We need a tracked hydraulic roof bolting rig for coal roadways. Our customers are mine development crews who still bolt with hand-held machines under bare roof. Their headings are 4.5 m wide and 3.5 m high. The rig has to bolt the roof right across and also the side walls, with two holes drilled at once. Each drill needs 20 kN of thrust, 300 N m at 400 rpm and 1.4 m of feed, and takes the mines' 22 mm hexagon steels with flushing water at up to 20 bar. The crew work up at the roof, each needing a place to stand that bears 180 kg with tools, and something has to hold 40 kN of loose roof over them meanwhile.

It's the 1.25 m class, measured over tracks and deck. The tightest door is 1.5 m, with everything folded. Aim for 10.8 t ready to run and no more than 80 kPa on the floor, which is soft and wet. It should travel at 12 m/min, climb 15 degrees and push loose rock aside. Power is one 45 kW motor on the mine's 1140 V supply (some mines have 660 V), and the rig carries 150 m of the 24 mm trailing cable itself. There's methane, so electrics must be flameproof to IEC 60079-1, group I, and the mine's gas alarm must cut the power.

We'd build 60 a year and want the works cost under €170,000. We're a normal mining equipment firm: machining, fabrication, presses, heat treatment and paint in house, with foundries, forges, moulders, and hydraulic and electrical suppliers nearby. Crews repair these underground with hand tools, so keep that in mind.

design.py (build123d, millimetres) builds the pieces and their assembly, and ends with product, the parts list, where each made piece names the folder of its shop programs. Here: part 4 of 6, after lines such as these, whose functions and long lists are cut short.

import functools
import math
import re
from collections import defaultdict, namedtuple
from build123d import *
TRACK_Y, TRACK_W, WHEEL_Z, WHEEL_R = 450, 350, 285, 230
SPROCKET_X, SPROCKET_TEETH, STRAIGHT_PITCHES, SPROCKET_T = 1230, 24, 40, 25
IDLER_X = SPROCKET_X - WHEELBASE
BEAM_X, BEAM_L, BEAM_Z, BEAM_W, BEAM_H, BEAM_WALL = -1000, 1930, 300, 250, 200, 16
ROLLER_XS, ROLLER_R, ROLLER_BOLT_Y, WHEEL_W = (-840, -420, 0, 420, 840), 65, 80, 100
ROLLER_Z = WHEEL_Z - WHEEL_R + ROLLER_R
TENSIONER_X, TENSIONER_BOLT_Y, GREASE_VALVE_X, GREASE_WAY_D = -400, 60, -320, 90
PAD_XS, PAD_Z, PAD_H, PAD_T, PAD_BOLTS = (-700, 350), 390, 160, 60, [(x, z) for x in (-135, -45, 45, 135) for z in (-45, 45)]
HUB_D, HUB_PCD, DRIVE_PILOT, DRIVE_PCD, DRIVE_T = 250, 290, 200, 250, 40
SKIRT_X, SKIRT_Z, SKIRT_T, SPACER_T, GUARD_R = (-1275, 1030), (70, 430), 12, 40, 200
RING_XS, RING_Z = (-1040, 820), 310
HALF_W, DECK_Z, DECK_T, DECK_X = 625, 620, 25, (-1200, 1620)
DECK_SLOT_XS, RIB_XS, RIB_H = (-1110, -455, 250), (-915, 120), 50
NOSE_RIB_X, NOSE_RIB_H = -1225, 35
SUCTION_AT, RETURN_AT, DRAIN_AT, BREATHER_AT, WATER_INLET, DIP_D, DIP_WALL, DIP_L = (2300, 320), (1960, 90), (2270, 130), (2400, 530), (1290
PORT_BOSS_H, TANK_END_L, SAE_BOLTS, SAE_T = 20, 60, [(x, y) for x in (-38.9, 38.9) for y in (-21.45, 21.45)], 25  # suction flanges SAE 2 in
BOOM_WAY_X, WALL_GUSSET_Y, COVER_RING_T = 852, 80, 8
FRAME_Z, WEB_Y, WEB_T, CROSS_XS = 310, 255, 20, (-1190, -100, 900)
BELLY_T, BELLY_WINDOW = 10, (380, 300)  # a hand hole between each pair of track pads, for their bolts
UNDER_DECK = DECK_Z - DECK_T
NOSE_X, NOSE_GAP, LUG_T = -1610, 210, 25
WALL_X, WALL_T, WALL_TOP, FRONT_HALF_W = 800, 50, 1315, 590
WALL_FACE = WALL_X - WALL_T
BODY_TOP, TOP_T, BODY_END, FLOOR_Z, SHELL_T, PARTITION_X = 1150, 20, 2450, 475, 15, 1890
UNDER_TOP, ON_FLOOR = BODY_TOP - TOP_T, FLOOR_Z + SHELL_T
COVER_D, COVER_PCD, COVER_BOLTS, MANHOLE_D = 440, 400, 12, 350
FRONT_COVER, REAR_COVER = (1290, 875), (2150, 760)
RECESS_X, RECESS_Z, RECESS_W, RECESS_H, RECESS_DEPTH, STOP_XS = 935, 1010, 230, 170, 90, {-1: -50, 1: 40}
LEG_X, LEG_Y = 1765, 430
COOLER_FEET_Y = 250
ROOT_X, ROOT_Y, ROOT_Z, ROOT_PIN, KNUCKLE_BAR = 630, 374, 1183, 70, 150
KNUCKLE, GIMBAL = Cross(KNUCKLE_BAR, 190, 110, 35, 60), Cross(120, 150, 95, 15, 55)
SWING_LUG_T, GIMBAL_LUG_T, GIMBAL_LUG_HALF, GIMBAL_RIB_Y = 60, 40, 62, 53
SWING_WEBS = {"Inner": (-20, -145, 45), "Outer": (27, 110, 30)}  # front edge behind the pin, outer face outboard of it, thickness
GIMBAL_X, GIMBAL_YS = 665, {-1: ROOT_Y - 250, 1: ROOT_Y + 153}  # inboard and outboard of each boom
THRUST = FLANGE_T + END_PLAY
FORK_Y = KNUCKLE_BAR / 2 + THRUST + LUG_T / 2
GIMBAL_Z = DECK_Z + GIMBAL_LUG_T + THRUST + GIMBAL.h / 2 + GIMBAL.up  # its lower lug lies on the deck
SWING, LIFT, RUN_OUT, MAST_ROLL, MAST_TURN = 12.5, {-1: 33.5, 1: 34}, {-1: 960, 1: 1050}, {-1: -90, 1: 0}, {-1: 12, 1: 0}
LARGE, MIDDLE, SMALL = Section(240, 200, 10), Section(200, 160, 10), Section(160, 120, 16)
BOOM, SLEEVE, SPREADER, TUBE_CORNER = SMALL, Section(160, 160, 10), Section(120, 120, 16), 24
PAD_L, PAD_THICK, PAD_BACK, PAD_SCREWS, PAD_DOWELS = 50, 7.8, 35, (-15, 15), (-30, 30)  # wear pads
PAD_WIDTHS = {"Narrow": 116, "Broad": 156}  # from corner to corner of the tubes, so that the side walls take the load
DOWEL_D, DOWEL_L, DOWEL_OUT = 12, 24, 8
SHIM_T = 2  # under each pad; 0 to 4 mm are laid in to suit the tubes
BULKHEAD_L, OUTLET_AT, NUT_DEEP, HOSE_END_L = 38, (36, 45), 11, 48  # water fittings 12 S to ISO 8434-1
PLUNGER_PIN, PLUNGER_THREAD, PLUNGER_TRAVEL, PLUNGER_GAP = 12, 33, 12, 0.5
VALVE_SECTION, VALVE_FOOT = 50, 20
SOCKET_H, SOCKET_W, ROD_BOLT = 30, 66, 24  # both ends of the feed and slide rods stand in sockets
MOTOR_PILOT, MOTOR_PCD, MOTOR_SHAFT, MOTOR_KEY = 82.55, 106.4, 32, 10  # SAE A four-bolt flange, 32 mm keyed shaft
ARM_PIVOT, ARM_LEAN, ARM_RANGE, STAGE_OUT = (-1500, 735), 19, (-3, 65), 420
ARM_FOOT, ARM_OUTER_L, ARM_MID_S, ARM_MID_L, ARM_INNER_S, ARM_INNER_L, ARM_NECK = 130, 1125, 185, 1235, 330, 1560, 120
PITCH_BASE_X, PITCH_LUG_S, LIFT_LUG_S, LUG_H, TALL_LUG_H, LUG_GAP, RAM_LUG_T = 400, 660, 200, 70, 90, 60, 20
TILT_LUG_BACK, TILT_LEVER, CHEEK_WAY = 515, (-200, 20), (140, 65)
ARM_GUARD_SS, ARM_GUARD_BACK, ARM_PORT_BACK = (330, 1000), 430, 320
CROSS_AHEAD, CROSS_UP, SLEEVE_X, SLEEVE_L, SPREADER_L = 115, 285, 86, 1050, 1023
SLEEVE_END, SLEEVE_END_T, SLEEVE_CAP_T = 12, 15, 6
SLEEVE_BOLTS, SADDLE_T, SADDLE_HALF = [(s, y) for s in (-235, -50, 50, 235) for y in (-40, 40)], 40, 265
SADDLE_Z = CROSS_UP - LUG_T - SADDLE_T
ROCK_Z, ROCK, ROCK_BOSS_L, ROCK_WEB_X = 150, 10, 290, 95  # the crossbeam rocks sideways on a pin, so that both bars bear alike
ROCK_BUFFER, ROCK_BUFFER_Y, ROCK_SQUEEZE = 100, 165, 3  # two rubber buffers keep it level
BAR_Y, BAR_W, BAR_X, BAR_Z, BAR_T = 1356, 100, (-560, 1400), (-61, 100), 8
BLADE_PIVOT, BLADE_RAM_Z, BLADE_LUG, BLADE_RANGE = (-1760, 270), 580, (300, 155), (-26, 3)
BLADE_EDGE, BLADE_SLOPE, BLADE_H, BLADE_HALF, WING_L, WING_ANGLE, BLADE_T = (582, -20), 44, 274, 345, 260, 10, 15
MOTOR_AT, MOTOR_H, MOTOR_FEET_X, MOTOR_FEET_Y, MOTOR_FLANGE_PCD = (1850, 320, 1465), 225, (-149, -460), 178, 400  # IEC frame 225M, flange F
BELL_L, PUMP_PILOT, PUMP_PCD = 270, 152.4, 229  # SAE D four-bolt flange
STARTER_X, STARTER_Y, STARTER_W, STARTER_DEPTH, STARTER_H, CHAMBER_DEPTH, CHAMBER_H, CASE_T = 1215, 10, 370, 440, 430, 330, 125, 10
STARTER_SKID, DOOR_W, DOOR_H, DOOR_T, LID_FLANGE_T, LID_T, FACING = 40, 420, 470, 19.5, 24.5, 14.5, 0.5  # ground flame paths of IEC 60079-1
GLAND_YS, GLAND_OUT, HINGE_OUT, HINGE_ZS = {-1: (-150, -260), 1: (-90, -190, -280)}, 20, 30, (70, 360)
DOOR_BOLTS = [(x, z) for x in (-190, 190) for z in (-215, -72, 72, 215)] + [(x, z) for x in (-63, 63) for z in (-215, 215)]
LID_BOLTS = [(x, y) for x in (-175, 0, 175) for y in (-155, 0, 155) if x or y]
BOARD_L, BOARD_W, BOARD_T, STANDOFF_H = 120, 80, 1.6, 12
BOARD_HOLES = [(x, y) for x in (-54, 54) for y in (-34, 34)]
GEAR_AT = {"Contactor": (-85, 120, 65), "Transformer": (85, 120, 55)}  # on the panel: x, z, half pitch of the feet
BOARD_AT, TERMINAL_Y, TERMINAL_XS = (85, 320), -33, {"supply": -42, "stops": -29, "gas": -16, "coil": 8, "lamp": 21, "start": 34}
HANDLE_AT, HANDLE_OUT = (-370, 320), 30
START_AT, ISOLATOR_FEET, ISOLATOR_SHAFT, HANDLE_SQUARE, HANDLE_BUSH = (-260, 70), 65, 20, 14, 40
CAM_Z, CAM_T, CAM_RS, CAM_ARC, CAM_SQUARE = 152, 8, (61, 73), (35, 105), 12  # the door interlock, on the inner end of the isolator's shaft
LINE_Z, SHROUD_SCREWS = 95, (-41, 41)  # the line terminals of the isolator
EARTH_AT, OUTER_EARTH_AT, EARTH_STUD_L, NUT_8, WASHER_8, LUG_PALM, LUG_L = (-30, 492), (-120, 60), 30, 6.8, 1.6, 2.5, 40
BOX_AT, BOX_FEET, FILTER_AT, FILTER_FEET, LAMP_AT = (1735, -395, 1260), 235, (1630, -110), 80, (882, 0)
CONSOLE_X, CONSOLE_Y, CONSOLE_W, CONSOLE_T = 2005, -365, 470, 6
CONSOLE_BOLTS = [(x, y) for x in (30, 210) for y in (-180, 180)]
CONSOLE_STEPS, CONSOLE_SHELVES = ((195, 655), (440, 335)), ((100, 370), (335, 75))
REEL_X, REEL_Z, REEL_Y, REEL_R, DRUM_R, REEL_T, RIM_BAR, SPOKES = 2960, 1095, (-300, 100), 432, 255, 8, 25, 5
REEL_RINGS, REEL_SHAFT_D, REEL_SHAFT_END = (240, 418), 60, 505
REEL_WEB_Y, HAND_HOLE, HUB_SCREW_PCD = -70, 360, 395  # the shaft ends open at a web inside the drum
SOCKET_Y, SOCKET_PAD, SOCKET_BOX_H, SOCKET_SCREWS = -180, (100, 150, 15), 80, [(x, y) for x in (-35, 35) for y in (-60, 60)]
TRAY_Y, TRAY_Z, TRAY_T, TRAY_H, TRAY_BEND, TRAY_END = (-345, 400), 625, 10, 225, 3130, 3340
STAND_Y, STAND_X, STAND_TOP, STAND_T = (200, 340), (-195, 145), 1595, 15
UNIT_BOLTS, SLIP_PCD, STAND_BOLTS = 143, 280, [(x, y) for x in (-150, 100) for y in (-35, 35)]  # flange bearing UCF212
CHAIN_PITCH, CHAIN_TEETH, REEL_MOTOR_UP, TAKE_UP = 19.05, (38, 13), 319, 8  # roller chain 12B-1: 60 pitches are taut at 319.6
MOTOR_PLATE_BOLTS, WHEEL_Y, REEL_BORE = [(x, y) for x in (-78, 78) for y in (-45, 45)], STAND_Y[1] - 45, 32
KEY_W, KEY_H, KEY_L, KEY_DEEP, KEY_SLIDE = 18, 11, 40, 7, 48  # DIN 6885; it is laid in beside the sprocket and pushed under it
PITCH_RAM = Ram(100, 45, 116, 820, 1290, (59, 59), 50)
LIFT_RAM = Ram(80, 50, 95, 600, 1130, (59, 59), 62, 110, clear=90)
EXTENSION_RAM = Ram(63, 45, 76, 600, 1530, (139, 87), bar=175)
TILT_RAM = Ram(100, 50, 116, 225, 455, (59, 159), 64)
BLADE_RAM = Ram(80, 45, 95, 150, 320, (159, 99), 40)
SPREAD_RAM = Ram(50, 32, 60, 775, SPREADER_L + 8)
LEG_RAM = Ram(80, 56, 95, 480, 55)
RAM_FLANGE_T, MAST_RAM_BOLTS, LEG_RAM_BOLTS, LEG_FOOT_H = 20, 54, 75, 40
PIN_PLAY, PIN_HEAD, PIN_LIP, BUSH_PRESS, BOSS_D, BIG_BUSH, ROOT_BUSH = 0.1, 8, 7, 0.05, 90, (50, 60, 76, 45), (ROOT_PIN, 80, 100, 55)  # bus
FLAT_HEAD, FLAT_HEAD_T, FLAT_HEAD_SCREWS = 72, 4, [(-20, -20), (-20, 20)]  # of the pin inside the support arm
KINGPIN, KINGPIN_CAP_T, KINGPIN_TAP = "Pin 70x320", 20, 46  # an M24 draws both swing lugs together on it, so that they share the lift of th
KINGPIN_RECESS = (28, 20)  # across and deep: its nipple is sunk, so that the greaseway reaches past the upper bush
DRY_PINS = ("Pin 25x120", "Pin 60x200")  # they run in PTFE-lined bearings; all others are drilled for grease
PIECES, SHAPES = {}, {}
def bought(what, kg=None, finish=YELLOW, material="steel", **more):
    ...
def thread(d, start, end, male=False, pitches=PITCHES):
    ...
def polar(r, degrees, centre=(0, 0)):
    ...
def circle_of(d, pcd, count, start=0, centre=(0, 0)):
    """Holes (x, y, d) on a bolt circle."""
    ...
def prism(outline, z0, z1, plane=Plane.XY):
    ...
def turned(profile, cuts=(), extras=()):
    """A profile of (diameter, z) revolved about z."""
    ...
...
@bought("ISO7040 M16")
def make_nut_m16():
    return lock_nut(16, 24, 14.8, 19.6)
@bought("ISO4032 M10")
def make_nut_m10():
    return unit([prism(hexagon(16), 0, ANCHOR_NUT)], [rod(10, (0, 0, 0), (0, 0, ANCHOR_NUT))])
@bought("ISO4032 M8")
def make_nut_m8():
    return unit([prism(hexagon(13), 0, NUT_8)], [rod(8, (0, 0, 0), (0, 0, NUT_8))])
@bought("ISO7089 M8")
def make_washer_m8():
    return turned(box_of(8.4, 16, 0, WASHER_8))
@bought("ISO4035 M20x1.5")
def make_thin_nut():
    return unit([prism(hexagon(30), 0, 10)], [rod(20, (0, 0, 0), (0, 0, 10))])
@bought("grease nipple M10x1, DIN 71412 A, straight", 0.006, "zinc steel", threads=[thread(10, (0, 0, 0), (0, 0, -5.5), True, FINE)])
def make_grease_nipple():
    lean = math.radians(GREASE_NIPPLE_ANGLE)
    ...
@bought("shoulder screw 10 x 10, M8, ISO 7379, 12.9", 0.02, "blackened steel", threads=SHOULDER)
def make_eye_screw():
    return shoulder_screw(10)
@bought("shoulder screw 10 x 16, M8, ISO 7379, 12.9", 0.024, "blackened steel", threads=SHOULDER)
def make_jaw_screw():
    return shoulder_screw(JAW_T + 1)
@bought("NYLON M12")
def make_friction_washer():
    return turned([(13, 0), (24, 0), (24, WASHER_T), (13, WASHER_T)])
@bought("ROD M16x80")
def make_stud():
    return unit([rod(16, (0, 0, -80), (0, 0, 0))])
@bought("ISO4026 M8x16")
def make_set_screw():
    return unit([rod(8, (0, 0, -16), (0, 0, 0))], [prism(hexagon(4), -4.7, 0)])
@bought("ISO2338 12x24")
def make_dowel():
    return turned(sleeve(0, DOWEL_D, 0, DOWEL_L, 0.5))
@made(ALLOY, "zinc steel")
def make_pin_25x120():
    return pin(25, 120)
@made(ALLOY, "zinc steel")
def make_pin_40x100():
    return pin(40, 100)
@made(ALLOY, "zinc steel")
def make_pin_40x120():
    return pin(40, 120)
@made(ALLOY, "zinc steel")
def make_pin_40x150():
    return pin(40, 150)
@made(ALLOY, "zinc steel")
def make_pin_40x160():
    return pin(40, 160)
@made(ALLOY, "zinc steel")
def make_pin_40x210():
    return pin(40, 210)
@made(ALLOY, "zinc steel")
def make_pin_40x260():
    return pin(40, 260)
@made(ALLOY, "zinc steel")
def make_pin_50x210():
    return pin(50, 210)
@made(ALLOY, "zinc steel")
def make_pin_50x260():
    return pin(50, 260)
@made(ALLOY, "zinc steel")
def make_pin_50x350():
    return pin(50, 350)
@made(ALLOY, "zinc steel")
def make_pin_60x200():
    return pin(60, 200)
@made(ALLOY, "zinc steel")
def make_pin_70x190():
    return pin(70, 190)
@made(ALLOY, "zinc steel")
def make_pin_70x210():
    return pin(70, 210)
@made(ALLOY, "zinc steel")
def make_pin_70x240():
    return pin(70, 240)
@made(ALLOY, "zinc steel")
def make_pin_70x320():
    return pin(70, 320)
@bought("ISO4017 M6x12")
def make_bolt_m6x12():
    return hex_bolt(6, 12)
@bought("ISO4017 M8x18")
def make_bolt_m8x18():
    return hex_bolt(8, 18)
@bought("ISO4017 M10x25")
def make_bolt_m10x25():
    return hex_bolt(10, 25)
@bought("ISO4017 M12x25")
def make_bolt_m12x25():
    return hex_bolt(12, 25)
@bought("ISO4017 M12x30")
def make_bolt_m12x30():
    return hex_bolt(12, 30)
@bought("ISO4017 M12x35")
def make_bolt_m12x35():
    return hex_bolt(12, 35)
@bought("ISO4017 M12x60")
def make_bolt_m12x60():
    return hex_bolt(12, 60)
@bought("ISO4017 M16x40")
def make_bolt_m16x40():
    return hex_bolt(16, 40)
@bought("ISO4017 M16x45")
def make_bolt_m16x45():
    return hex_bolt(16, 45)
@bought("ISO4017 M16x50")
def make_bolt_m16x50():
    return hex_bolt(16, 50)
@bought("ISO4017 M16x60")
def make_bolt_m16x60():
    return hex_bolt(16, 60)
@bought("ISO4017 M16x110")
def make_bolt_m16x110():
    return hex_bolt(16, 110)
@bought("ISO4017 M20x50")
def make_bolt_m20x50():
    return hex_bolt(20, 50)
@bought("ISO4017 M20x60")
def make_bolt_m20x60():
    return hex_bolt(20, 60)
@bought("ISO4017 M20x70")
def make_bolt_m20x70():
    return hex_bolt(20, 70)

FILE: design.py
@bought("hexagon bolt M24 x 60, ISO 4017, 10.9", 0.31, "zinc steel", threads=[thread(ROD_BOLT, (0, 0, 0), (0, 0, -60), male=True)])
def make_rod_bolt():  # tightened to 220 kN
    return hex_bolt(ROD_BOLT, 60)


@bought("ISO4762 M4x8")
def make_screw_m4x8():
    return cap_screw(4, 8)


@bought("ISO7380 M6x12")
def make_button_screw():
    return turned([(0, -12), (6, -12), (6, 0), (10.5, 0), (10.5, 0.5), (9.5, 1.3), (4.6, 3.3), (0, 3.3)], [prism(hexagon(4), 1.2, 3.3)])


@bought("ISO4762 M6x12")
def make_screw_m6x12():
    return cap_screw(6, 12)


@bought("ISO4762 M8x20")
def make_screw_m8x20():
    return cap_screw(8, 20)


@bought("ISO4762 M8x25")
def make_screw_m8x25():
    return cap_screw(8, 25)


@bought("ISO4762 M8x80")
def make_screw_m8x80():
    return cap_screw(8, 80)


@bought("ISO4762 M10x30")
def make_screw_m10x30():
    return cap_screw(10, 30)


@bought("ISO4762 M10x40")
def make_screw_m10x40():
    return cap_screw(10, 40)


@bought("ISO4762 M12x30")
def make_screw_m12x30():
    return cap_screw(12, 30)


@bought("ISO4762 M12x35")
def make_screw_m12x35():
    return cap_screw(12, 35)


@bought("ISO4762 M12x80")
def make_screw_m12x80():
    return cap_screw(12, 80)


@bought("ISO4762 M16x30")
def make_screw_m16x30():
    return cap_screw(16, 30)


@bought("ISO4762 M16x35")
def make_screw_m16x35():
    return cap_screw(16, 35)


@bought("ISO4762 M16x45")
def make_screw_m16x45():
    return cap_screw(16, 45)


@bought("ISO4762 M16x50")
def make_screw_m16x50():
    return cap_screw(16, 50)


# ---- Putting it together
PLACES, BODIES = defaultdict(list), defaultdict(list)
JOINS, JOINTS, LOOPS, COUPLES, DRIVES, STOPS, TOOLS, CARRIES, CABLES, FLOWS, LOADS = ([] for _ in range(11))
WAYS = {f"{s}{a}": Vector(*(int(f"{s}1") * (a == b) for b in "xyz")) for s in "+-" for a in "xyz"}
SIDES = {-1: "left", 1: "right"}
FLIP = Rot(180, 0, 0)
SWING_TORQUE, LIFT_TORQUE, LEVEL_TORQUE, ROLL_TORQUE, PITCH_TORQUE, TILT_TORQUE = 57000, 130000, 17500, 10000, 80000, 24000


def side(x, y, z):
    """A plate that stands along x: its y points up, its z toward -y."""
    return Pos(x, y, z) * Rot(90, 0, 0)


def cross(x, y, z):
    """A plate that stands across x: its x points along y, its y up."""
    return Pos(x, y, z) * ALONG_X


def outward(s, x, y, z):
    return Pos(x, y, z) * Rot(0, 0, 90 + 90 * s) * Rot(90, 0, 0)


def upright(x, y, z, s=1):
    """A piece drawn along x, stood up (or hung down), with its y along x."""
    return Plane((x, y, z), x_dir=(0, 0, s), z_dir=(0, s, 0)).location


def aim(point, way):
    return Plane(point, z_dir=WAYS.get(way, way) if isinstance(way, str) else way).location


def spot(frame, x=0, y=0, z=0):
    return [round(v, 3) for v in (frame * Pos(x, y, z)).position]


def heading(frame, way):
    way = WAYS[way] if isinstance(way, str) else Vector(way).normalized()
    return [round(v, 12) + 0 for v in (frame * Pos(way)).position - frame.position]


def pad_face(s, way, half):
    return Plane(Vector(s, 0, 0) + way * half, x_dir=(1, 0, 0), z_dir=way).location


def pad_kind(sliding, way):
    return "Broad" if (sliding.w if way.Z else sliding.h) > PAD_WIDTHS["Broad"] else "Narrow"

class Unit:
    """Pieces that are put together aside, placed in one frame; body is what they move with unless another is named."""

    def __init__(self, name, frame, body):
        self.name, self.frame, self.body, self.steps = name, frame, body, []

    def copy(self, piece, place, body=None):
        PLACES[piece].append(self.frame * place)
        name = f"{piece}-{len(PLACES[piece])}"
        BODIES[body or self.body].append(name)
        return name

    def step(self, names, way, travel, **more):
        if isinstance(way, list):
            more["path"] = [[v * Vector(move).length for v in heading(self.frame, move)] for move in way]
        elif way and self.steps:
            more.update({"from": heading(self.frame, way), "travel": travel})
        self.steps.append({"put": names, **more})
        return names

    def put(self, piece, place, way="+z", travel=150, weld=(), press=(), body=None, **more):
        name = self.step([self.copy(piece, place, body)], way, travel, **more)[0]
        for how, others in (("weld", weld), ("press", press)):
            JOINS.extend([name, other, how] for other in ([others] if isinstance(others, str) else others))
        return name

    def pair(self, parts, way, travel=150):
        """The parts (piece, place, body) of one bought unit."""
        return self.step([self.copy(*part) for part in parts], way, travel)

    def screws(self, piece, places, body=None, then=(), reach=None):
        """Each goes in along its own z; then is the further way out from there."""
        reach, way = reach or SHAPES[piece]().bounding_box().size.Z + 2, heading(places[0], "+z")
        return self.step([self.copy(piece, place, body) for place in places], [[reach * v for v in way], *then] if then else tuple(way), reach)

    def add(self, other, way, travel=300):
        self.steps.append({"group": other.name, "steps": other.steps})
        self.step(["@" + other.name], way, travel)

    def bushes(self, piece, centre, length, host):
        for turn in (Location(), FLIP):
            JOINS.append([self.screws(piece, [centre * turn * Pos(0, 0, length / 2)])[0], host, "press"])

    def pin(self, piece, centre, body=None, cap_way=None, then=(), screw_then=()):
        """A pivot pin with its cap and screw; its head lies toward the centre's +z."""
        d, grip = map(int, piece[4:].split("x"))
        end = centre * FLIP * Pos(0, 0, grip / 2)
        name = self.screws(piece, [centre * Pos(0, 0, grip / 2)], body, then)[0]
        cap, screw, t = ("Kingpin cap", "Rod bolt", KINGPIN_CAP_T) if piece == KINGPIN else (f"Cap {d}", "Bolt M12x25", PIN_HEAD)
        self.put(cap, end, cap_way or tuple(heading(end, "+z")), 80 if cap_way else t + 4, body=body)
        self.screws(screw, [end * Pos(0, 0, t)], body, screw_then)
        if piece not in DRY_PINS:
            sunk = KINGPIN_RECESS[1] * (piece == KINGPIN)
            self.screws("Grease nipple", [centre * Pos(0, 0, grip / 2 + PIN_HEAD - sunk)], body, then, reach=2 * sunk)
        return name

    def tail_pads(self, section, tail, host):
        """Four pads on the tail of a sliding tube, each on two dowels."""
        for way, half in faces_of(section):
            face, kind = tail * pad_face(PAD_L / 2, way, half), pad_kind(section, way)
            JOINS.extend([dowel, host, "press"] for dowel in self.screws("Dowel", [face * Pos(0, y, DOWEL_OUT - DOWEL_L) for y in PAD_DOWELS]))
            for piece, height in (("shim", SHIM_T / 2), ("pad", SHIM_T + PAD_THICK / 2)):
                self.put(f"{kind} {piece}", face * Pos(0, 0, height), tuple(heading(face, "+z")), 20)

    def mouth_pads(self, section, sliding, mouth):
        """Four pads, pushed in between the two tubes and screwed to the outer one."""
        for way, half in faces_of(section):
            face, kind = mouth * pad_face(-PAD_BACK, way, half), pad_kind(sliding, way)
            for piece, depth in (("pad", SHIM_T + PAD_THICK / 2), ("shim", SHIM_T / 2)):
                self.put(f"{kind} {piece}", face * Pos(0, 0, -section.wall - depth), tuple(heading(mouth, "+x")), PAD_BACK + PAD_L / 2 + 5)
            self.screws("Bolt M8x18", [face * Pos(0, y, 0) for y in PAD_SCREWS])

    def lugs(self, piece, centre, host, way):
        for y in (-1, 1):
            self.put(piece, centre * side(0, y * (LUG_GAP + RAM_LUG_T) / 2, 0), way, weld=host)

    def plunger(self, name, face, plate_t):
        """An index plunger, locked by its nut in a plate whose outer face is given; its pin stands in the piece behind the plate."""
        seat = face * Pos(0, 0, PLUNGER_THREAD - plate_t)
        self.screws("Thin nut", [face])
        _, pin = self.pair([("Plunger body", seat, None), ("Plunger pin", seat, name)], tuple(heading(face, "+z")), 60)
        joint(name, "slide", self.body, name, self.frame * seat, "+z", (0, PLUNGER_TRAVEL))
        return pin


def joint(name, kind, on, moves, frame, axis, limits=None, **more):
    JOINTS.append({"name": name, "type": kind, "on": on, "moves": moves, "at": spot(frame), "axis": heading(frame, axis), **({"range": [round(v, 2) for v in limits]} if limits else {}), **more})


def drive(name, by, rated, speed, peak=None, **more):
    DRIVES.append({"joint": name, "by": list(by)[:2], "rated": rated, "peak": peak or round(rated * 1.15), "speed": speed, "brake": True, **more})


def ram_line(base, end, pin_axis):
    """The frame of a cylinder between two points, and its length."""
    way = Vector(end) - Vector(base)
    return Plane(base, x_dir=way, z_dir=way.cross(Vector(pin_axis))).location, way.length


def linked_ram(host, kind, ram, name, base, end, on, to, way, travel=150, pins=(0, 1, 0)):
    """A cylinder pinned to two bodies, both points in the host's frame; it swings, and closes a loop."""
    place, length = ram_line(base, end, pins)
    out, frame = length - ram.closed, host.frame * place
    parts = host.pair([(f"{kind} barrel", place, f"{name} barrel"), (f"{kind} rod", place * Pos(out, 0, 0), f"{name} rod")], way, travel)
    joint(f"{name} trunnion", "hinge", on, f"{name} barrel", frame, "+y")
    joint(f"{name} stroke", "slide", f"{name} barrel", f"{name} rod", frame, "+x", (-out, ram.stroke - out))
    LOOPS.append({"between": [f"{name} rod", to], "at": spot(frame, length), "axis": heading(frame, "+y")})
    return parts


def slide(name, on, moves, frame, axis, ram, out, parts, speed, rated=None, **more):
    """A slide that a cylinder drives directly and stops at both ends."""
    joint(name, "slide", on, moves, frame, axis, (-out, ram.stroke - out), **more)
    STOPS.extend({"joint": name, "at": round(v, 2), "between": parts[:2]} for v in (-out, ram.stroke - out))
    drive(name, parts, rated or push(ram, True), speed, push(ram))


def weld_frame(u):
    """Frame, rear body and what is welded on them: MAG fillet welds."""
    mid = (FRAME_Z + UNDER_DECK) / 2
    deck = u.put("Deck", Pos(0, 0, DECK_Z - DECK_T / 2))
    crosses = [u.put("Frame cross", cross(x, 0, mid), "-z", weld=deck) for x in CROSS_XS]
    webs = [u.put("Frame web", side(0, s * WEB_Y, 0), "-z", 300, weld=[deck, *crosses]) for s in SIDES]
    u.put("Frame belly", Pos(0, 0, FRAME_Z - BELLY_T / 2), "-z", weld=[*webs, *crosses])
    cheeks = [u.put("Nose cheek", side(0, s * (NOSE_GAP + LUG_T) / 2, 0), "-x", weld=[deck, crosses[0]]) for s in SIDES]
    nose = u.put("Nose plate", cross(NOSE_X - LUG_T / 2, 0, DECK_Z - 215), "-x", weld=cheeks)
    brackets = [u.put("Blade bracket", side(BLADE_PIVOT[0], s * FORK_Y, BLADE_PIVOT[1]), "-x", weld=nose) for s in SIDES]
    u.put("Bracket tie", Pos(NOSE_X - LUG_T - 30, 0, BLADE_RAM_Z + 17.5), weld=[nose, *brackets])
    for x in RIB_XS:
        u.put("Deck rib", cross(x, 0, DECK_Z), weld=deck)
    u.put("Nose rib", cross(NOSE_RIB_X, 0, DECK_Z), weld=deck)
    u.lugs("Tall ram lug", Pos(PITCH_BASE_X, 0, DECK_Z + TALL_LUG_H), deck, "+z")
    wall, root_ribs = u.put("Front wall", cross(WALL_X - WALL_T / 2, 0, DECK_Z), weld=deck), []
    for s in SIDES:
        for y in GIMBAL_YS.values():
            middle, half = Pos(GIMBAL_X, s * y, GIMBAL_Z - GIMBAL.up), GIMBAL.h / 2 + THRUST
            u.put("Gimbal lug", middle * Pos(0, 0, -half - GIMBAL_LUG_T / 2), "-x", weld=[wall, deck])
            lug = u.put("Gimbal lug", middle * Pos(0, 0, half + GIMBAL_LUG_T / 2), "-x", weld=wall)
            for way in (-1, 1):
                u.put("Gimbal rib", middle * side(0, way * GIMBAL_RIB_Y, half + GIMBAL_LUG_T), "-x", weld=[wall, lug])
        middle = Pos(ROOT_X, s * ROOT_Y, ROOT_Z - KNUCKLE.up)
        lugs = [u.put("Swing lug", middle * Pos(0, 0, z * ((KNUCKLE.h + SWING_LUG_T) / 2 + THRUST)) * Rot(90 - 90 * s, 0, 0), "-x", weld=wall) for z in (-1, 1)]
        for way, (kind, (_, face, t)) in zip((-s, s), SWING_WEBS.items()):
            web = u.put(f"{kind} swing web", middle * side(0, s * face - way * t / 2, 0), "-x", weld=[wall, *lugs])
            u.put("Root gusset", Pos(WALL_FACE, s * (ROOT_Y + face), ROOT_Z - 8) * Rot(90 - 90 * way, 0, 0), "-x", weld=[wall, web])
        root_ribs.append(u.put("Root rib", side(WALL_X, s * (ROOT_Y - WALL_GUSSET_Y), 0), "+x", weld=[wall, deck]))
        u.put("Wall rib", side(WALL_X, s * GIMBAL_YS[-1], 0), "+x", weld=[wall, deck])
    mid = (ON_FLOOR + UNDER_TOP) / 2
    bulkhead = u.put("Bulkhead", cross(DECK_X[1] + 10, 0, mid), "+x", weld=[deck, *webs])
    floor = u.put("Body floor", Pos(0, 0, FLOOR_Z + SHELL_T / 2), "+x", weld=bulkhead)
    walls = [u.put("Tank wall", cross(x, 0, mid), weld=floor) for x in (PARTITION_X, BODY_END - 10)]
    fronts = [u.put(f"{SIDES[s].title()} front side", side(0, s * (FRONT_HALF_W - SHELL_T / 2), 0), (0, s, 0), weld=[deck, wall, bulkhead]) for s in SIDES]
    rears = [u.put(f"{SIDES[s].title()} tank side", side(0, s * (HALF_W - SHELL_T / 2), 0), (0, s, 0), weld=[floor, bulkhead, *walls]) for s in SIDES]
    recess = cross(RECESS_X, SHELL_T - FRONT_HALF_W, RECESS_Z)
    u.put("Stop recess", recess, "+y", weld=fronts[0])
    u.put("Recess ledge", Pos(0, 0, RECESS_Z - 130), "-y", weld=fronts[0])
    u.put("Cover ring", side(REAR_COVER[0], SHELL_T + COVER_RING_T / 2 - HALF_W, REAR_COVER[1]), "+z", 650, weld=rears[0])
    top = u.put("Body top", Pos(0, 0, BODY_TOP - TOP_T / 2), weld=[wall, *root_ribs, *fronts, *rears, *walls])
    for s in SIDES:
        u.put("Lashing lug", cross(DECK_X[1] + 10, s * (HALF_W - 45), FLOOR_Z), "-z", weld=floor)
        for y in (-WALL_GUSSET_Y, WALL_GUSSET_Y):
            u.put("Wall gusset", side(WALL_X, s * ROOT_Y + y, BODY_TOP), weld=[wall, top])
    for at, piece in ((SUCTION_AT, "Suction flange"), (RETURN_AT, "Port boss"), (DRAIN_AT, "Port boss")):
        u.put("Dip pipe", Pos(*at, BODY_TOP), travel=DIP_L, weld=top)
        u.put(piece, Pos(*at, BODY_TOP), weld=top)
    tray = u.put("Tray floor", side(0, sum(TRAY_Y) / 2, 0), "+x", weld=walls[1])
    for s, y in zip(SIDES, TRAY_Y):
        u.put("Tray side", side(0, y + s * 7.5, 0), "+x", weld=[walls[1], tray])
    for y in (-MOTOR_FEET_Y, MOTOR_FEET_Y):
        u.put("Motor rail", Pos(MOTOR_AT[0] - 505, MOTOR_AT[1] + y, BODY_TOP + MOTOR_RAIL_H / 2), weld=top)
    u.put("Box stand", cross(*BOX_AT[:2], BODY_TOP), weld=top)
    stand = u.put("Lamp stand", Pos(*LAMP_AT, BODY_TOP + LAMP_UP / 2), weld=top)
    shelf = u.put("Lamp shelf", Pos(*LAMP_AT, BODY_TOP + LAMP_UP + 5), weld=stand)
    u.put("Lamp hood", cross(*LAMP_AT, BODY_TOP + LAMP_UP + 10), weld=shelf)
    case = Unit("starter case", STARTER, "frame")
    floor = case.put("Starter floor", Pos(0, 0, CASE_T / 2))
    skids = [case.put("Starter skid", Pos(x, -20, -STARTER_SKID / 2) * Rot(0, 0, -90), "-z", weld=floor) for x in (-140, 140)]
    back = case.put("Starter back", side(0, -CASE_T / 2, 0), "+y", weld=floor)
    case.put("Earth stud", EARTHS[0], "-y", weld=back)
    case.put("Gear panel", side(0, -1.5 * CASE_T, 0), "-y", weld=back)
    roof = case.put("Starter roof", Pos(0, 0, STARTER_H - CASE_T / 2), "-y", weld=back)
    front = case.put("Chamber front", side(0, CASE_T / 2 - CHAMBER_DEPTH, GLAND_Z), weld=roof)
    walls = [case.put(piece, cross(s * (STARTER_W - CASE_T) / 2, 0, 0), (s, 0, 0), weld=[floor, back, roof, front]) for s, piece in zip(SIDES, ("Control side", "Starter side"))]
    case.put("Earth stud", EARTHS[1], "-x", weld=walls[0])
    case.put("Handle bush", aim((-STARTER_W / 2, *HANDLE_AT), "-x"), "-x", weld=walls[0])
    case.put("Isolator pad", ISOLATOR_SEAT * Pos(0, 0, -CASE_T / 2), "-y", weld=walls[0])
    flange = case.put("Door flange", side(0, -STARTER_DEPTH - DOOR_T / 2, STARTER_H / 2), "-y", weld=[floor, roof, *walls])
    for hinge in HINGES:
        case.put("Hinge lug", hinge * Pos(0, 0, -10) * Rot(0, 180, 0), "+x", weld=flange)
    case.put("Lid flange", Pos(0, -CHAMBER_DEPTH / 2, CASE_TOP + LID_FLANGE_T / 2), weld=[back, front, *walls])
    for s, wall in zip(SIDES, walls):
        for y in GLAND_YS[s]:
            case.put("Gland", aim((s * STARTER_W / 2, y, GLAND_Z), (s, 0, 0)), (s, 0, 0), weld=wall)
    u.add(case, "+z")
    JOINS.extend([skid, top, "weld"] for skid in skids)
    for z in STOP_XS.values():
        u.screws("Stop button", [recess * aim((RECESS_DEPTH, 10, z), "-x")])


STARTER = Pos(STARTER_X, STARTER_Y, BODY_TOP + STARTER_SKID)
ISOLATOR_SEAT = cross(2 * CASE_T - STARTER_W / 2, *HANDLE_AT)
EARTHS = [side(EARTH_AT[0], -CASE_T, EARTH_AT[1]), aim((-STARTER_W / 2, *OUTER_EARTH_AT), "-x")]
EARTH_LUGS = [EARTHS[0] * Pos(0, 0, NUT_8 + WASHER_8 + k * LUG_PALM) * Rot(0, 0, 180 * k) for k in (0, 1)]
HINGES = [Pos(DOOR_W / 2 + HINGE_OUT, -STARTER_DEPTH - DOOR_T, z) for z in HINGE_ZS]


def fit_track(u, s):
    name, y = f"{SIDES[s]} track", s * TRACK_Y
    t = Unit(name, Location(), "frame")
    inner, outer = s * (TRACK_Y - BEAM_W / 2), s * (TRACK_Y + BEAM_W / 2)
    beam = t.put("Track beam", Pos(BEAM_X, y, BEAM_Z))
    for x in PAD_XS:
        t.put("Track pad", Pos(x - 180, inner - s * PAD_T / 2, PAD_Z) * Rot(90 - 90 * s, 0, 0), (0, -s, 0), weld=beam)
    drive_plate = t.put("Drive plate", side(SPROCKET_X, inner - s * DRIVE_T / 2, WHEEL_Z), (0, -s, 0), weld=beam)
    for z in (-1, 1):
        t.put("Drive gusset", Pos(BEAM_X + BEAM_L, inner, BEAM_Z + z * (BEAM_H - BEAM_WALL) / 2) * Rot(90 - 90 * s, 0, 0), "+x", weld=[beam, drive_plate])
    t.put("Track skid", side(0, y, BEAM_Z + BEAM_H / 2), weld=beam)
    for x in RING_XS:
        t.put("Skirt spacer", Pos(x - 40, outer + s * SPACER_T / 2, RING_Z), (0, s, 0), weld=beam)
    _, idler = t.pair([("Idler yoke", Pos(IDLER_X, y, WHEEL_Z), None), ("Idler wheel", side(IDLER_X, y, WHEEL_Z), f"{name} idler")], "-x", 700)
    joint(f"{name} idler", "hinge", "frame", f"{name} idler", Pos(IDLER_X, y, WHEEL_Z), "-y")
    t.screws("Bolt M16x40", [Pos(TENSIONER_X, y + dy, BEAM_Z + BEAM_H / 2) for dy in (-TENSIONER_BOLT_Y, TENSIONER_BOLT_Y)])
    for k, x in enumerate(ROLLER_XS, 1):
        t.pair([("Roller shaft", Pos(x, y, ROLLER_Z), None), ("Roller", side(x, y, ROLLER_Z), f"{name} roller {k}")], "-z")
        joint(f"{name} roller {k}", "hinge", "frame", f"{name} roller {k}", Pos(x, y, ROLLER_Z), "-y")
    t.screws("Bolt M16x110", [Pos(x, y + dy, ROLLER_Z - 14) * FLIP for x in ROLLER_XS for dy in (-ROLLER_BOLT_Y, ROLLER_BOLT_Y)])
    hub = outward(s, SPROCKET_X, inner, WHEEL_Z)
    motor = t.pair([("Travel motor", hub, None), ("Travel hub", hub, f"{name} hub")], (0, s, 0))
    t.screws("Bolt M16x60", [hub * Pos(x, z, -DRIVE_T) * FLIP for x, z, _ in circle_of(16, DRIVE_PCD, 8, 22.5)])
    sprocket = t.put("Sprocket", hub * Pos(0, 0, BEAM_W / 2), (0, s, 0), 200, body=f"{name} hub")
    t.screws("Bolt M16x45", [hub * Pos(x, z, HUB_FACE + SPROCKET_T) for x, z, _ in circle_of(16, HUB_PCD + 10, 8)], f"{name} hub")
    u.add(t, (0, s, 0), 450)
    u.screws("Bolt M20x50", [aim((x + dx, s * (WEB_Y - WEB_T / 2), PAD_Z + dz), (0, -s, 0)) for x in PAD_XS for dx, dz in PAD_BOLTS], then=[(0, -s * 130, 0), (0, 0, -300)])
    belt = u.put("Track", side(SPROCKET_X, y, WHEEL_Z), None, in_place="wound")
    k = Unit(f"{name} skirt", Location(), "frame")
    skirt = k.put("Track skirt", side(0, outer + s * (SPACER_T + SKIRT_T / 2), 0))
    for piece, x in (("Idler guard", IDLER_X), ("Sprocket guard", SPROCKET_X)):
        k.put(piece, side(x, outer + s * (SPACER_T - SKIRT_T / 2), WHEEL_Z), (0, -s, 0), weld=skirt)
    u.add(k, (0, s, 0))
    rings = [outward(s, x, outer + s * (SPACER_T + SKIRT_T), RING_Z) for x in RING_XS]
    u.screws("Load ring", rings)
    u.screws("Bolt M20x70", [ring * Pos(0, 0, 28) for ring in rings])
    joint(name, "hinge", "frame", f"{name} hub", Pos(SPROCKET_X, y, WHEEL_Z), "-y")
    COUPLES.append({"follows": f"{name} idler", "drive": name, "between": [idler, sprocket], "belt": belt})
    drive(name, motor, 8000, 60, 9000)


def fit_legs(u):
    for s in SIDES:
        name, at = f"{SIDES[s]} leg", Pos(LEG_X, s * LEG_Y, FLOOR_Z)
        parts = u.pair([("Leg barrel", at * Rot(0, 90, 0), None), ("Leg rod", at * Rot(0, 90, 0), name)], "-z", 600)
        u.screws("Bolt M12x35", [at * Pos(0, y, -RAM_FLANGE_T) * FLIP for y in (-LEG_RAM_BOLTS, LEG_RAM_BOLTS)])
        u.put("Leg foot", at * Pos(0, 0, -LEG_RAM.closed - LEG_FOOT_H), "-z", 50, body=name)
        u.screws("Screw M16x50", [at * Pos(0, 0, -LEG_RAM.closed - 20) * FLIP], name)
        slide(name, "frame", name, at, "-z", LEG_RAM, 0, parts, 50, 80000)


def fit_power_pack(u):
    u.screws("Screw plug", [Pos(2300, 0, FLOOR_Z) * FLIP])
    u.screws("Breather", [Pos(*BREATHER_AT, BODY_TOP)])
    inlet = outward(1, WATER_INLET[0], FRONT_HALF_W, WATER_INLET[1])
    u.screws("Water inlet", [inlet])
    u.screws("Water hose end", [inlet * Pos(0, 0, -BULKHEAD_L) * FLIP])
    u.put("Cooler", Pos(FRONT_COVER[0], 0, DECK_Z), [(0, 0, 160), (0, -1000, 0)])
    u.screws("Bolt M12x35", [Pos(FRONT_COVER[0] + x, y, DECK_Z + 15) for x in (-100, 100) for y in (-COOLER_FEET_Y, COOLER_FEET_Y)], then=[(0, 0, 200), (0, -1000, 0)])
    for (x, z), y in ((FRONT_COVER, FRONT_HALF_W), (REAR_COVER, HALF_W)):
        u.put("Cover gasket", side(x, -y - 1, z), "-y")
        u.put("Round cover", side(x, -y - 7, z), "-y")
        u.screws("Bolt M10x25", [side(x + dx, -y - 12, z + dz) for dx, dz, _ in circle_of(10, COVER_PCD, COVER_BOLTS, 15)])
    p = Unit("power pack", Pos(*MOTOR_AT), "frame")
    motor = p.pair([("Main motor", Location(), None), ("Motor rotor", Location(), "pump shaft")], None)
    p.put("Coupling", Location(), "+x", press=motor[1], body="pump shaft")
    p.put("Bell housing", cross(0, 0, 0), "+x", 280)
    p.screws("Bolt M16x45", [cross(25, y, z) for y, z, _ in FLANGE_BOLTS])
    p.pair([("Pump", cross(BELL_L, 0, 0), None), ("Pump shaft", cross(BELL_L, 0, 0), "pump shaft")], "+x")
    for y, z, _ in PUMP_BOLTS:
        p.screws("Bolt M16x45", [cross(BELL_L + 25, y, z)], then=[(0, 2 * y, 2 * z)])
    u.add(p, (0, 1, 1), 900)
    for s in SIDES:
        u.screws("Bolt M16x50", [p.frame * Pos(x, s * MOTOR_FEET_Y, 25 - MOTOR_H) for x in MOTOR_FEET_X], then=[(0, s * 85, 0), (0, 0, 800)])
    suction = Pos(*SUCTION_AT, BODY_TOP + SAE_T)
    u.put("Suction hose", suction, "+y", 330)
    for end in (Pos(0, 0, 16), Pos(0, 0, SUCTION_L - 16) * FLIP):
        for way in (-1, 1):
            places = [suction * end * Pos(x, y) for x, y in SAE_BOLTS]
            u.screws("Bolt M12x35", [p for p in places if way * (p.position.X - SUCTION_AT[0]) > 0], then=[(5 * way, 0, 0), (0, 450, 0)])
    for at, piece in ((RETURN_AT, "Return hose end"), (DRAIN_AT, "Drain hose end")):
        u.screws(piece, [Pos(*at, BODY_TOP + PORT_BOSS_H)])
    joint("pump", "hinge", "frame", "pump shaft", p.frame, "+x")
    drive("pump", motor, 290, 1480 * 6, 640, brake=False)
    u.put("Filter", Pos(*FILTER_AT, BODY_TOP), travel=650)
    u.screws("Bolt M12x35", [Pos(FILTER_AT[0] + x, FILTER_AT[1], BODY_TOP + 15) for x in (-FILTER_FEET, FILTER_FEET)])
    c = Unit("console", Pos(CONSOLE_X, CONSOLE_Y, BODY_TOP), "frame")
    floor = c.put("Console floor", Pos(0, 0, 5))
    walls = [c.put("Console side", side(0, s * (CONSOLE_W - CONSOLE_T) / 2, 0), (0, s, 0), weld=floor) for s in SIDES]
    for x, z in CONSOLE_SHELVES:
        c.put("Console shelf", Pos(x, 0, z - 5) * Rot(0, 0, 90), "+z", 400, weld=walls)
    c.put("Console cover", side(0, 0, 0), "+z", 400, weld=walls)
    for x, z in CONSOLE_SHELVES:
        c.put("Body valve", Pos(x, 0, z) * Rot(0, 0, -90), "-x", 550)
        c.screws("Screw M10x30", [Pos(x + dx, dy, z + VALVE_FOOT) for dy, dx in valve_feet(6)])
    u.add(c, "+z", 700)
    u.screws("Bolt M12x25", [c.frame * Pos(x, y, 10) for x, y in CONSOLE_BOLTS], then=[(-260, 0, 0), (0, 0, 900)])
    u.put("Monitor box", Pos(*BOX_AT), travel=500)
    u.screws("Bolt M12x25", [Pos(*BOX_AT) * Pos(x, y, 15) for x in (-BOX_FEET, BOX_FEET) for y in (-35, 35)])
    lamp = Pos(LAMP_AT[0] + 55, LAMP_AT[1], BODY_TOP + LAMP_UP + 10)
    u.put("Lamp", lamp, "-x", 200)
    u.screws("Bolt M6x12", [lamp * Pos(0, y, 5) for y in (-55, 55)])


def fit_starter(u):
    panel = STARTER * side(0, -2 * CASE_T, 0)
    for piece, (x, z, half) in GEAR_AT.items():
        u.put(piece, panel * Pos(x, z), "-y", 480)
        u.screws("Screw M6x12", [panel * Pos(x, z + dz, 5) for dz in (-half, half)])
    board = panel * Pos(*BOARD_AT)
    u.screws("Standoff", [board * Pos(x, y) for x, y in BOARD_HOLES])
    u.put("Interlock board", board * Pos(0, 0, STANDOFF_H), "-y", 480)
    u.screws("Screw M4x8", [board * Pos(x, y, STANDOFF_H + BOARD_T) for x, y in BOARD_HOLES])
    seat = STARTER * ISOLATOR_SEAT
    isolator = u.pair([("Isolator", seat, None), ("Isolator rotor", seat, "isolator")], [(115, 0, 0), (0, -250, 0)])
    u.screws("Screw M6x12", [seat * Pos(0, s * ISOLATOR_FEET, 5) for s in (-1, 1)], then=[(0, -250, 0)])
    line_side = seat * Plane((60, 0, LINE_Z), x_dir=(0, 1, 0), z_dir=(1, 0, 0)).location
    u.put("Terminal shroud", line_side, [(0, 10, 0), (130, 0, 0), (0, -250, 0)])
    u.screws("Screw M4x8", [line_side * Pos(x, 0, 2) for x in SHROUD_SCREWS])
    u.put("Interlock cam", seat * Pos(0, 0, CAM_Z), [(15, 0, 0), (0, -250, 0)], body="isolator")
    u.screws("Washer M8", [seat * Pos(0, 0, CAM_Z + CAM_T)], "isolator")
    u.screws("Bolt M8x18", [seat * Pos(0, 0, CAM_Z + CAM_T + WASHER_8)], "isolator")
    for stud, lugs in zip(EARTHS, (EARTH_LUGS, [])):
        top = NUT_8 + WASHER_8 + len(lugs) * LUG_PALM
        stack = [("Nut M8", stud), ("Washer M8", stud * Pos(0, 0, NUT_8)), *(("Earth lug", lug) for lug in lugs), ("Washer M8", stud * Pos(0, 0, top)), ("Nut M8", stud * Pos(0, 0, top + WASHER_8))]
        for piece, place in stack:
            u.put(piece, STARTER * place, tuple(heading(stud, "+z")), EARTH_STUD_L + 2)
    u.put("Isolator handle", seat, [(-25, 0, 0), (0, -250, 0)], body="isolator")
    u.screws("Bolt M8x18", [seat * Pos(0, 0, SHAFT_END - 22) * FLIP], "isolator")
    joint("isolator", "hinge", "frame", "isolator", seat, "+z", (0, 90), holds_by=isolator)
    u.screws("Start button", [STARTER * aim((-STARTER_W / 2, *START_AT), "-x")])
    for s in SIDES:
        for y in GLAND_YS[s]:
            u.screws("Mains gland" if y in GLAND_YS[1][:2] else "Control gland", [STARTER * aim((s * (STARTER_W / 2 + GLAND_OUT), y, GLAND_Z), (s, 0, 0))])
    face = side(0, -STARTER_DEPTH - DOOR_T, STARTER_H / 2)
    d = Unit("door", STARTER, "frame")
    door = d.put("Starter door", face * Pos(0, 0, DOOR_T / 2) * FLIP)
    boss_plate = d.put("Door panel", face * Pos(0, 0, DOOR_T + 7.5), "-y", weld=door)
    d.put("Door catch", ISOLATOR_SEAT * Plane((0, 0, CAM_Z + CAM_T / 2), x_dir=(-1, 0, 0), z_dir=(0, 1, 0)).location, "+y", weld=door)
    for z in (0, 70, 140):
        d.put("Door rib", face * Pos(0, z, DOOR_T + 20), "-y", weld=boss_plate)
    for hinge in HINGES:
        d.put("Hinge lug", hinge * Pos(0, 0, 10) * Rot(0, 0, 180), "+x", weld=door)
    u.add(d, "-y")
    u.screws("Bolt M16x60", [STARTER * hinge * Pos(0, 0, 20) for hinge in HINGES], then=[(0, -250, 0)])
    u.screws("Nut M16", [STARTER * hinge * Pos(0, 0, -20) * FLIP for hinge in HINGES], then=[(0, -250, 0)])
    u.screws("Screw M12x35", [STARTER * face * Pos(x, z, DOOR_T) for x, z in DOOR_BOLTS])
    lid = STARTER * Pos(0, -CHAMBER_DEPTH / 2, CASE_TOP + LID_FLANGE_T + LID_T / 2)
    u.put("Starter lid", lid * FLIP)
    u.screws("Screw M8x25", [lid * Pos(x, y, LID_T / 2) for x, y in LID_BOLTS])

def fit_reel(u):
    r = Unit("reel", Pos(REEL_X, 0, REEL_Z), "frame")
    foot = r.put("Stand foot", Pos(0, STAND_MID, STAND_FOOT - 7.5 - REEL_Z))
    ends = [r.put("Stand end", cross(x, STAND_MID, (STAND_TOP + STAND_FOOT) / 2 - REEL_Z), weld=foot) for x in (STAND_X[0] + 5, STAND_X[1] - 5)]
    walls = [r.put(piece, side(0, y, 0), (0, s, 0), weld=[foot, *ends]) for piece, y, s in zip(("Stand inner side", "Stand outer side"), STAND_Y, SIDES)]
    for x, end in zip(STAND_LID_XS, ends):
        r.put("Stand cleat", Pos(x, STAND_MID, STAND_TOP - 7.5 - REEL_Z), weld=[end, *walls])
    seats, inserts = [outward(s, 0, y + s * STAND_T / 2, 0) for s, y in zip(SIDES, STAND_Y)], []
    for s, seat in zip(SIDES, seats):
        inserts.append(r.pair([("Bearing flange", seat, None), ("Bearing insert", seat, "reel")], (0, s, 0))[1])
        r.screws("Screw M16x30", [seat * Pos(x, y, 18) for x, y in UNIT_HOLES])
    wheel = outward(1, 0, WHEEL_Y, 0)
    big = r.put("Reel sprocket", wheel, [(0, 0, 250), (-25, 0, 0), (0, 0, 400)], body="reel")
    d = Unit("drum", r.frame, "reel")
    shaft = d.put("Reel shaft", outward(1, 0, REEL_SHAFT_Y, 0))
    far = d.put("Reel flange", side(0, REEL_Y[1], 0), "+y", 450, weld=shaft)
    drum = d.put("Reel drum", side(0, sum(REEL_Y) / 2, 0), "-y", 450, weld=far)
    d.put("Reel web", side(0, REEL_WEB_Y, 0), "-y", 300, weld=[shaft, drum])
    socket = Pos(0, SOCKET_Y, -SOCKET_SEAT)
    d.put("Socket pad", socket * Pos(0, 0, -SOCKET_PAD[2] / 2), "-y", 250, weld=drum)
    near = d.put("Reel face", side(0, REEL_Y[0], 0), "-y", weld=drum)
    face = side(0, REEL_Y[0] - REEL_T / 2, 0)
    for piece in ("Reel inner ring", "Reel rim"):
        d.put(piece, face * Pos(0, 0, RIM_BAR / 2), "-y", weld=near)
    for k in range(SPOKES):
        d.put("Reel spoke", face * Rot(0, 0, 43 + 360 * k / SPOKES) * Pos(REEL_RINGS[0] + RIM_BAR / 2 + 0.5, 0, 10), "-y", weld=near)
    d.put("Drum socket", socket, [(0, 0, SOCKET_SEAT), (0, -250, 0)])
    d.screws("Screw M8x20", [socket * Pos(x, y, 10) for x, y in SOCKET_SCREWS], then=[(0, 0, 120), (0, -450, 0)])
    d.screws("Mains gland", [socket * Pos(0, 0, SOCKET_BOX_H)], then=[(0, -400, 0)])
    d.put("Reel hub cover", face * Pos(0, 0, 3), "-y")
    d.screws("Bolt M6x12", [face * Pos(x, y, 6) for x, y, _ in circle_of(6, HUB_SCREW_PCD, 6)])
    r.add(d, "-y", 450)
    JOINS.extend([insert, shaft, "press"] for insert in inserts)
    r.put("Reel key", outward(1, 0, REEL_SHAFT_Y + KEY_AT, 0), [(0, -KEY_SLIDE, 0), (0, 0, 600)], body="reel")
    r.screws("Set screw", [wheel * aim((0, KEY_FLOOR + KEY_H + 16, 24), "+y")], "reel")
    small = r.put("Motor sprocket", wheel * Pos(0, REEL_MOTOR_UP), "+z", 260, body="reel pinion")
    seat = side(0, STAND_Y[1] + 1.5 * STAND_T, REEL_MOTOR_UP) * Rot(0, 0, 180)
    r.put("Motor plate", seat * Pos(0, 0, STAND_T / 2), "+y")
    r.screws("Bolt M12x30", [seat * Pos(x, y) * FLIP for x, y in MOTOR_PLATE_BOLTS])
    motor = r.pair([("Orbital motor", seat, None), ("Orbital shaft", seat, "reel pinion")], "+y")
    r.screws("Screw M12x30", [seat * Pos(x, y, -18) * FLIP for x, y, _ in circle_of(12, MOTOR_PCD, 4, 45)])
    r.screws("Set screw", [wheel * aim((0, REEL_MOTOR_UP + MOTOR_SHAFT / 2 + 16, 24), "+y")], "reel pinion")
    chain = r.put("Reel chain", wheel, None, in_place="wound")
    rotor = r.pair([("Slip ring case", seats[1], None), ("Slip ring rotor", seats[1], "reel")], "+y", 200)[1]
    JOINS.append([rotor, shaft, "press"])
    r.screws("Screw M8x25", [seats[1] * Pos(x, y, 12) for x, y, _ in circle_of(8, SLIP_PCD, 4, 45)])
    r.put("Stand lid", Pos(0, STAND_MID, STAND_TOP + 5 - REEL_Z))
    r.screws("Screw M8x20", [Pos(x, STAND_MID, STAND_TOP + 10 - REEL_Z) for x in STAND_LID_XS])
    u.add(r, "+z", 1000)
    u.screws("Bolt M12x25", [Pos(REEL_X + x, STAND_MID + y, TRAY_Z - TRAY_T) * FLIP for x, y in STAND_BOLTS])
    joint("reel", "hinge", "frame", "reel", r.frame, "+y")
    joint("reel pinion", "hinge", "frame", "reel pinion", r.frame * Pos(0, 0, REEL_MOTOR_UP), "+y")
    COUPLES.append({"follows": "reel pinion", "drive": "reel", "between": [small, big], "belt": chain})
    drive("reel", motor, 600, 60, 1000, brake=False)


def fit_blade(u):
    b = Unit("blade", Pos(BLADE_PIVOT[0], 0, BLADE_PIVOT[1]) * Rot(0, 0, 180), "blade")
    (x, z), (ux, uz) = on_blade(BLADE_H / 2, BLADE_T / 2), polar(1, 180 - BLADE_SLOPE)
    face, behind = Plane((x, 0, z), x_dir=(0, -1, 0), z_dir=(ux, 0, uz)).location, (-uz, 0, ux)
    blade = b.put("Blade", face)
    rib = b.put("Blade rib", face, behind, weld=blade)
    arms = [b.put("Blade arm", side(0, y, 0), behind, weld=[blade, rib]) for y in (-62.5, 62.5)]
    b.put("Blade arm cover", Pos(135, 0, 64) * Rot(0, -3.5, 0), weld=arms)
    b.bushes("Big bush", side(0, 0, 0), KNUCKLE_BAR, b.put("Short boss", side(0, 0, 0), "+y", 200, weld=arms))
    u.add(b, "-x")
    u.pin("Pin 50x210", side(BLADE_PIVOT[0], 0, BLADE_PIVOT[1]))
    base, end = (BLADE_PIVOT[0], 0, BLADE_RAM_Z), spot(b.frame, BLADE_LUG[0], 0, BLADE_LUG[1])
    parts = linked_ram(u, "Blade", BLADE_RAM, "blade", base, end, "frame", "blade", (-1, 0, 2), 200)
    u.pin("Pin 40x210", side(*base))
    u.pin("Pin 40x150", side(*end), "blade")
    joint("blade", "hinge", "frame", "blade", b.frame, "-y", BLADE_RANGE)
    drive("blade", parts, 18000, 10, 28000)


ARM = Pos(ARM_PIVOT[0], 0, ARM_PIVOT[1]) * Rot(0, 0, 180) * Rot(0, ARM_LEAN - 90, 0)
CROSS = Pos(*spot(ARM, ARM_TOP + 2 * STAGE_OUT)) * Rot(0, 0, 180)
BOOMS_IN = {f"{n} telescope": -RUN_OUT[s] for s, n in SIDES.items()}  # the heads stand under the crossbeam until they are drawn back
TILT_BASE = (ARM_TOP + 2 * STAGE_OUT - TILT_LUG_BACK, 0, SMALL.h / 2 + TALL_LUG_H)


def fit_spreader(head, s):
    """One half of the crossbeam with its roof bar: the front one runs out to the right, the rear one to the left."""
    name, x = f"{SIDES[s]} spread", CROSS_AHEAD + s * SLEEVE_X
    place = Pos(x, s * SLEEVE_L / 2, CROSS_UP + SLEEVE.h / 2) * Rot(0, 0, -90 * s)
    end = SLEEVE_L / 2 + BAR_Y - BAR_W / 2
    base, tail = SLEEVE_END + SLEEVE_END_T, Pos(end - SPREADER_L, 0, 0)
    out = end - base - SPREAD_RAM.closed
    t = Unit(f"{name} sleeve", CROSS * place, "crossbeam")
    sleeve_tube = t.put("Cross sleeve", Location())
    t.put("Sleeve end", cross(base - SLEEVE_END_T / 2, 0, 0), "-x", weld=sleeve_tube)
    t.put("Sleeve foot", Pos(0, 0, -(SLEEVE.h + LUG_T) / 2), "-z", weld=sleeve_tube)
    t.put("Sleeve cap", Pos(0, 0, (SLEEVE.h + SLEEVE_CAP_T) / 2), weld=sleeve_tube)
    b = Unit(f"{name} bar", t.frame, name)
    tube = b.put("Spreader", tail * Pos(PAD_L, 0, 0))
    bar = lambda y: place.inverse() * side(CROSS_AHEAD, -s * y, CROSS_UP + SLEEVE.h / 2)
    inner = b.put("Bar inner side", bar(BAR_Y - (BAR_W - BAR_T) / 2), "+x", weld=tube)
    straps = [b.put(piece, bar(BAR_Y), "+x", weld=inner) for piece in ("Bar top", "Bar bottom")]
    b.put("Bar outer side", bar(BAR_Y + (BAR_W - BAR_T) / 2), "+x", weld=straps)
    b.tail_pads(SPREADER, tail, b.put("Spreader tail", tail, "-x", weld=tube))
    parts = b.pair([("Spread barrel", Pos(base, 0, 0), "crossbeam"), ("Spread rod", Pos(base + out, 0, 0), None)], "-x", 1050)
    b.screws("Screw M16x35", [cross(end + BAR_T, 0, 0)])
    t.add(b, "+x", 1050)
    t.screws("Bolt M16x40", [aim((SLEEVE_END, 0, 0), "-x")])
    t.mouth_pads(SLEEVE, SPREADER, Pos(SLEEVE_L, 0, 0))
    head.add(t, "+z")
    head.screws("Bolt M20x60", [Pos(x + dx, y, SADDLE_Z) * FLIP for y, dx in SLEEVE_BOLTS])
    slide(name, "crossbeam", name, t.frame * Pos(SLEEVE_L, 0, 0), "+x", SPREAD_RAM, out, parts, 80, after=BOOMS_IN)


def fit_crossbeam(u):
    """The head on the tilt pin, and the beam that rocks on it between two buffers."""
    head, rocker = Unit("cross head", CROSS, "cross head"), cross(CROSS_AHEAD, 0, ROCK_Z)
    hub = head.put("Rocker boss", rocker)
    webs = [head.put("Rocker web", rocker * Pos(0, 0, s * ROCK_WEB_X), (s, 0, 0), weld=hub) for s in SIDES]
    cheeks = [head.put("Cross cheek", side(0, s * FORK_Y, 0), (0, s, 0), weld=webs) for s in SIDES]
    seats = [Pos(CROSS_AHEAD, s * ROCK_BUFFER_Y, SADDLE_Z - ROCK_BUFFER + ROCK_SQUEEZE) * Rot(0, 0, 90 - 90 * s) for s in SIDES]
    for s, seat, cheek in zip(SIDES, seats, cheeks):
        head.put("Buffer shelf", seat * Pos(0, 0, -10), (0, s, 0), weld=cheek)
    head.bushes("Big bush", rocker, ROCK_BOSS_L, hub)
    buffers = head.screws("Rocker buffer", seats)
    beam = Unit("crossbeam", CROSS, "crossbeam")
    saddle = beam.put("Cross saddle", Pos(CROSS_AHEAD, 0, SADDLE_Z + SADDLE_T / 2))
    for s in SIDES:
        beam.put("Rocker lug", rocker * Pos(0, 0, s * ((ROCK_BOSS_L + LUG_T) / 2 + THRUST)), "-z", weld=saddle)
    for s in SIDES:
        fit_spreader(beam, s)
    head.add(beam, "+z")
    head.pin("Pin 50x350", rocker, "crossbeam")
    u.add(head, "+z")
    joint("support rock", "hinge", "cross head", "crossbeam", CROSS * rocker, "+z", (-ROCK, ROCK), holds_by=[buffers[0], saddle], after={**BOOMS_IN, **SUPPORT_UP})
    STOPS.extend({"joint": "support rock", "at": -s * ROCK, "between": [saddle, cheek]} for s, cheek in zip(SIDES, cheeks))


def fit_support(u):
    once, twice = STAGE_OUT, 2 * STAGE_OUT
    top = ARM_TOP + twice
    inner = Unit("inner arm", ARM, "inner arm")
    tube = inner.put("Inner arm", Pos(ARM_INNER_S + twice, 0, 0))
    cap = inner.put("Arm top plate", cross(top - ARM_NECK + 10, 0, 0), "+x", weld=tube)
    lugs = [inner.put("Arm top lug", side(top, y, 0), "+x", weld=cap) for y in (-50, 50)]
    hub = inner.put("Short boss", side(top, 0, 0), "+y", 200, weld=lugs)
    inner.lugs("Tall ram lug", Pos(*TILT_BASE), tube, "+z")
    inner.put("Hose guard", cross(top - ARM_GUARD_BACK, -SMALL.w / 2, 0) * Rot(0, 0, 90), "-y", weld=tube)
    inner.bushes("Big bush", side(top, 0, 0), KNUCKLE_BAR, hub)
    tail = Pos(ARM_INNER_S + twice - PAD_L, 0, 0)
    inner.tail_pads(SMALL, tail, inner.put("Small tail", tail, "-x", weld=tube))
    base = ARM_MID_S + once + EXTENSION_BASE_S
    extension = inner.pair([("Extension barrel", Pos(base, 0, 0), "middle arm"), ("Extension rod", Pos(base + once, 0, 0), None)], "-x", 1600)
    inner.pin("Pin 40x120", side(EXTENSION_ROD_S + twice, 0, 0))
    middle = Unit("middle arm", ARM, "middle arm")
    tube = middle.put("Middle arm", Pos(ARM_MID_S + once, 0, 0))
    front, lift_end = -LARGE.h / 2 - LUG_H, LIFT_LUG_S + LIFT_RAM.closed + once
    middle.lugs("Tall ram lug", Pos(lift_end, 0, front) * FLIP, tube, "-z")
    tail, mouth = Pos(ARM_MID_S + once - PAD_L, 0, 0), Pos(ARM_MID_S + ARM_MID_L + once, 0, 0)
    middle.put("Collar", mouth * cross(-10, 0, 0), "+x", weld=tube)
    middle.tail_pads(MIDDLE, tail, middle.put("Middle tail", tail, "-x", weld=tube))
    middle.add(inner, "+x", 1250)
    seat = outward(1, base, MIDDLE.w / 2, 0)
    middle.screws("Plain pin", [seat])
    middle.screws("Button screw", [seat * Pos(x, y, FLAT_HEAD_T) for x, y in FLAT_HEAD_SCREWS])
    middle.mouth_pads(MIDDLE, SMALL, mouth)
    outer = Unit("support arm", ARM, "outer arm")
    tube = outer.put("Outer arm", Pos(ARM_FOOT, 0, 0))
    foot = outer.put("Arm foot plate", cross(ARM_FOOT - 10, 0, 0), "-x", weld=tube)
    lugs = [outer.put("Arm foot lug", side(0, y, 0), "-x", weld=foot) for y in (-80, 80)]
    hub = outer.put("Arm boss", side(0, 0, 0), "+y", 250, weld=lugs)
    outer.lugs("Pitch lug", Pos(PITCH_LUG_S, 0, -front), tube, "+z")
    outer.lugs("Ram lug", Pos(LIFT_LUG_S, 0, front) * FLIP, tube, "-z")
    for x in ARM_GUARD_SS:
        outer.put("Hose guard", cross(x, -LARGE.w / 2, 0) * Rot(0, 0, 90), "-y", weld=tube)
    outer.bushes("Big bush", side(0, 0, 0), NOSE_GAP - 2 * THRUST, hub)
    mouth = Pos(ARM_FOOT + ARM_OUTER_L, 0, 0)
    outer.put("Arm collar", mouth * cross(-10, 0, 0), "+x", weld=tube)
    outer.add(middle, "+x", 750)
    outer.mouth_pads(LARGE, MIDDLE, mouth)
    lift = outer.pair([("Lift barrel", Pos(LIFT_LUG_S, 0, front), None), ("Lift rod", Pos(LIFT_LUG_S + once, 0, front), "middle arm")], "-z")
    outer.pin("Pin 40x100", side(LIFT_LUG_S, 0, front))
    outer.pin("Pin 40x100", side(lift_end, 0, front), "middle arm")
    u.add(outer, "+z")
    u.pin("Pin 50x260", side(ARM_PIVOT[0], 0, ARM_PIVOT[1]))
    base, end = (PITCH_BASE_X, 0, DECK_Z + TALL_LUG_H), spot(ARM, PITCH_LUG_S, 0, -front)
    pitch = linked_ram(u, "Pitch", PITCH_RAM, "pitch", base, end, "frame", "outer arm", "+z")
    u.pin("Pin 40x100", side(*base))
    u.pin("Pin 40x100", side(*end), "outer arm")
    fit_crossbeam(u)
    u.pin("Pin 50x210", side(*spot(CROSS)), "cross head")
    base, end = spot(ARM, *TILT_BASE), spot(CROSS, TILT_LEVER[0], 0, TILT_LEVER[1])
    tilt = linked_ram(u, "Tilt", TILT_RAM, "tilt", base, end, "inner arm", "cross head", "+x")
    u.pin("Pin 40x100", side(*base), "inner arm")
    u.pin("Pin 40x210", side(*end), "cross head")
    joint("support pitch", "hinge", "frame", "outer arm", ARM, "-y", ARM_RANGE)
    slide("support lift", "outer arm", "middle arm", ARM * Pos(ARM_FOOT + ARM_OUTER_L, 0, 0), "+x", LIFT_RAM, once, lift, 80, 50000, after=BOOMS_IN)
    slide("support extension", "middle arm", "inner arm", ARM * Pos(ARM_MID_S + ARM_MID_L + once, 0, 0), "+x", EXTENSION_RAM, once, extension, 80, 50000, after=BOOMS_IN)
    joint("support tilt", "hinge", "inner arm", "cross head", CROSS, "+y", ARM_RANGE, after=BOOMS_IN)
    drive("support pitch", pitch, PITCH_TORQUE, 4, holding(PITCH_TORQUE))
    drive("support tilt", tilt, TILT_TORQUE, 5, holding(TILT_TORQUE))
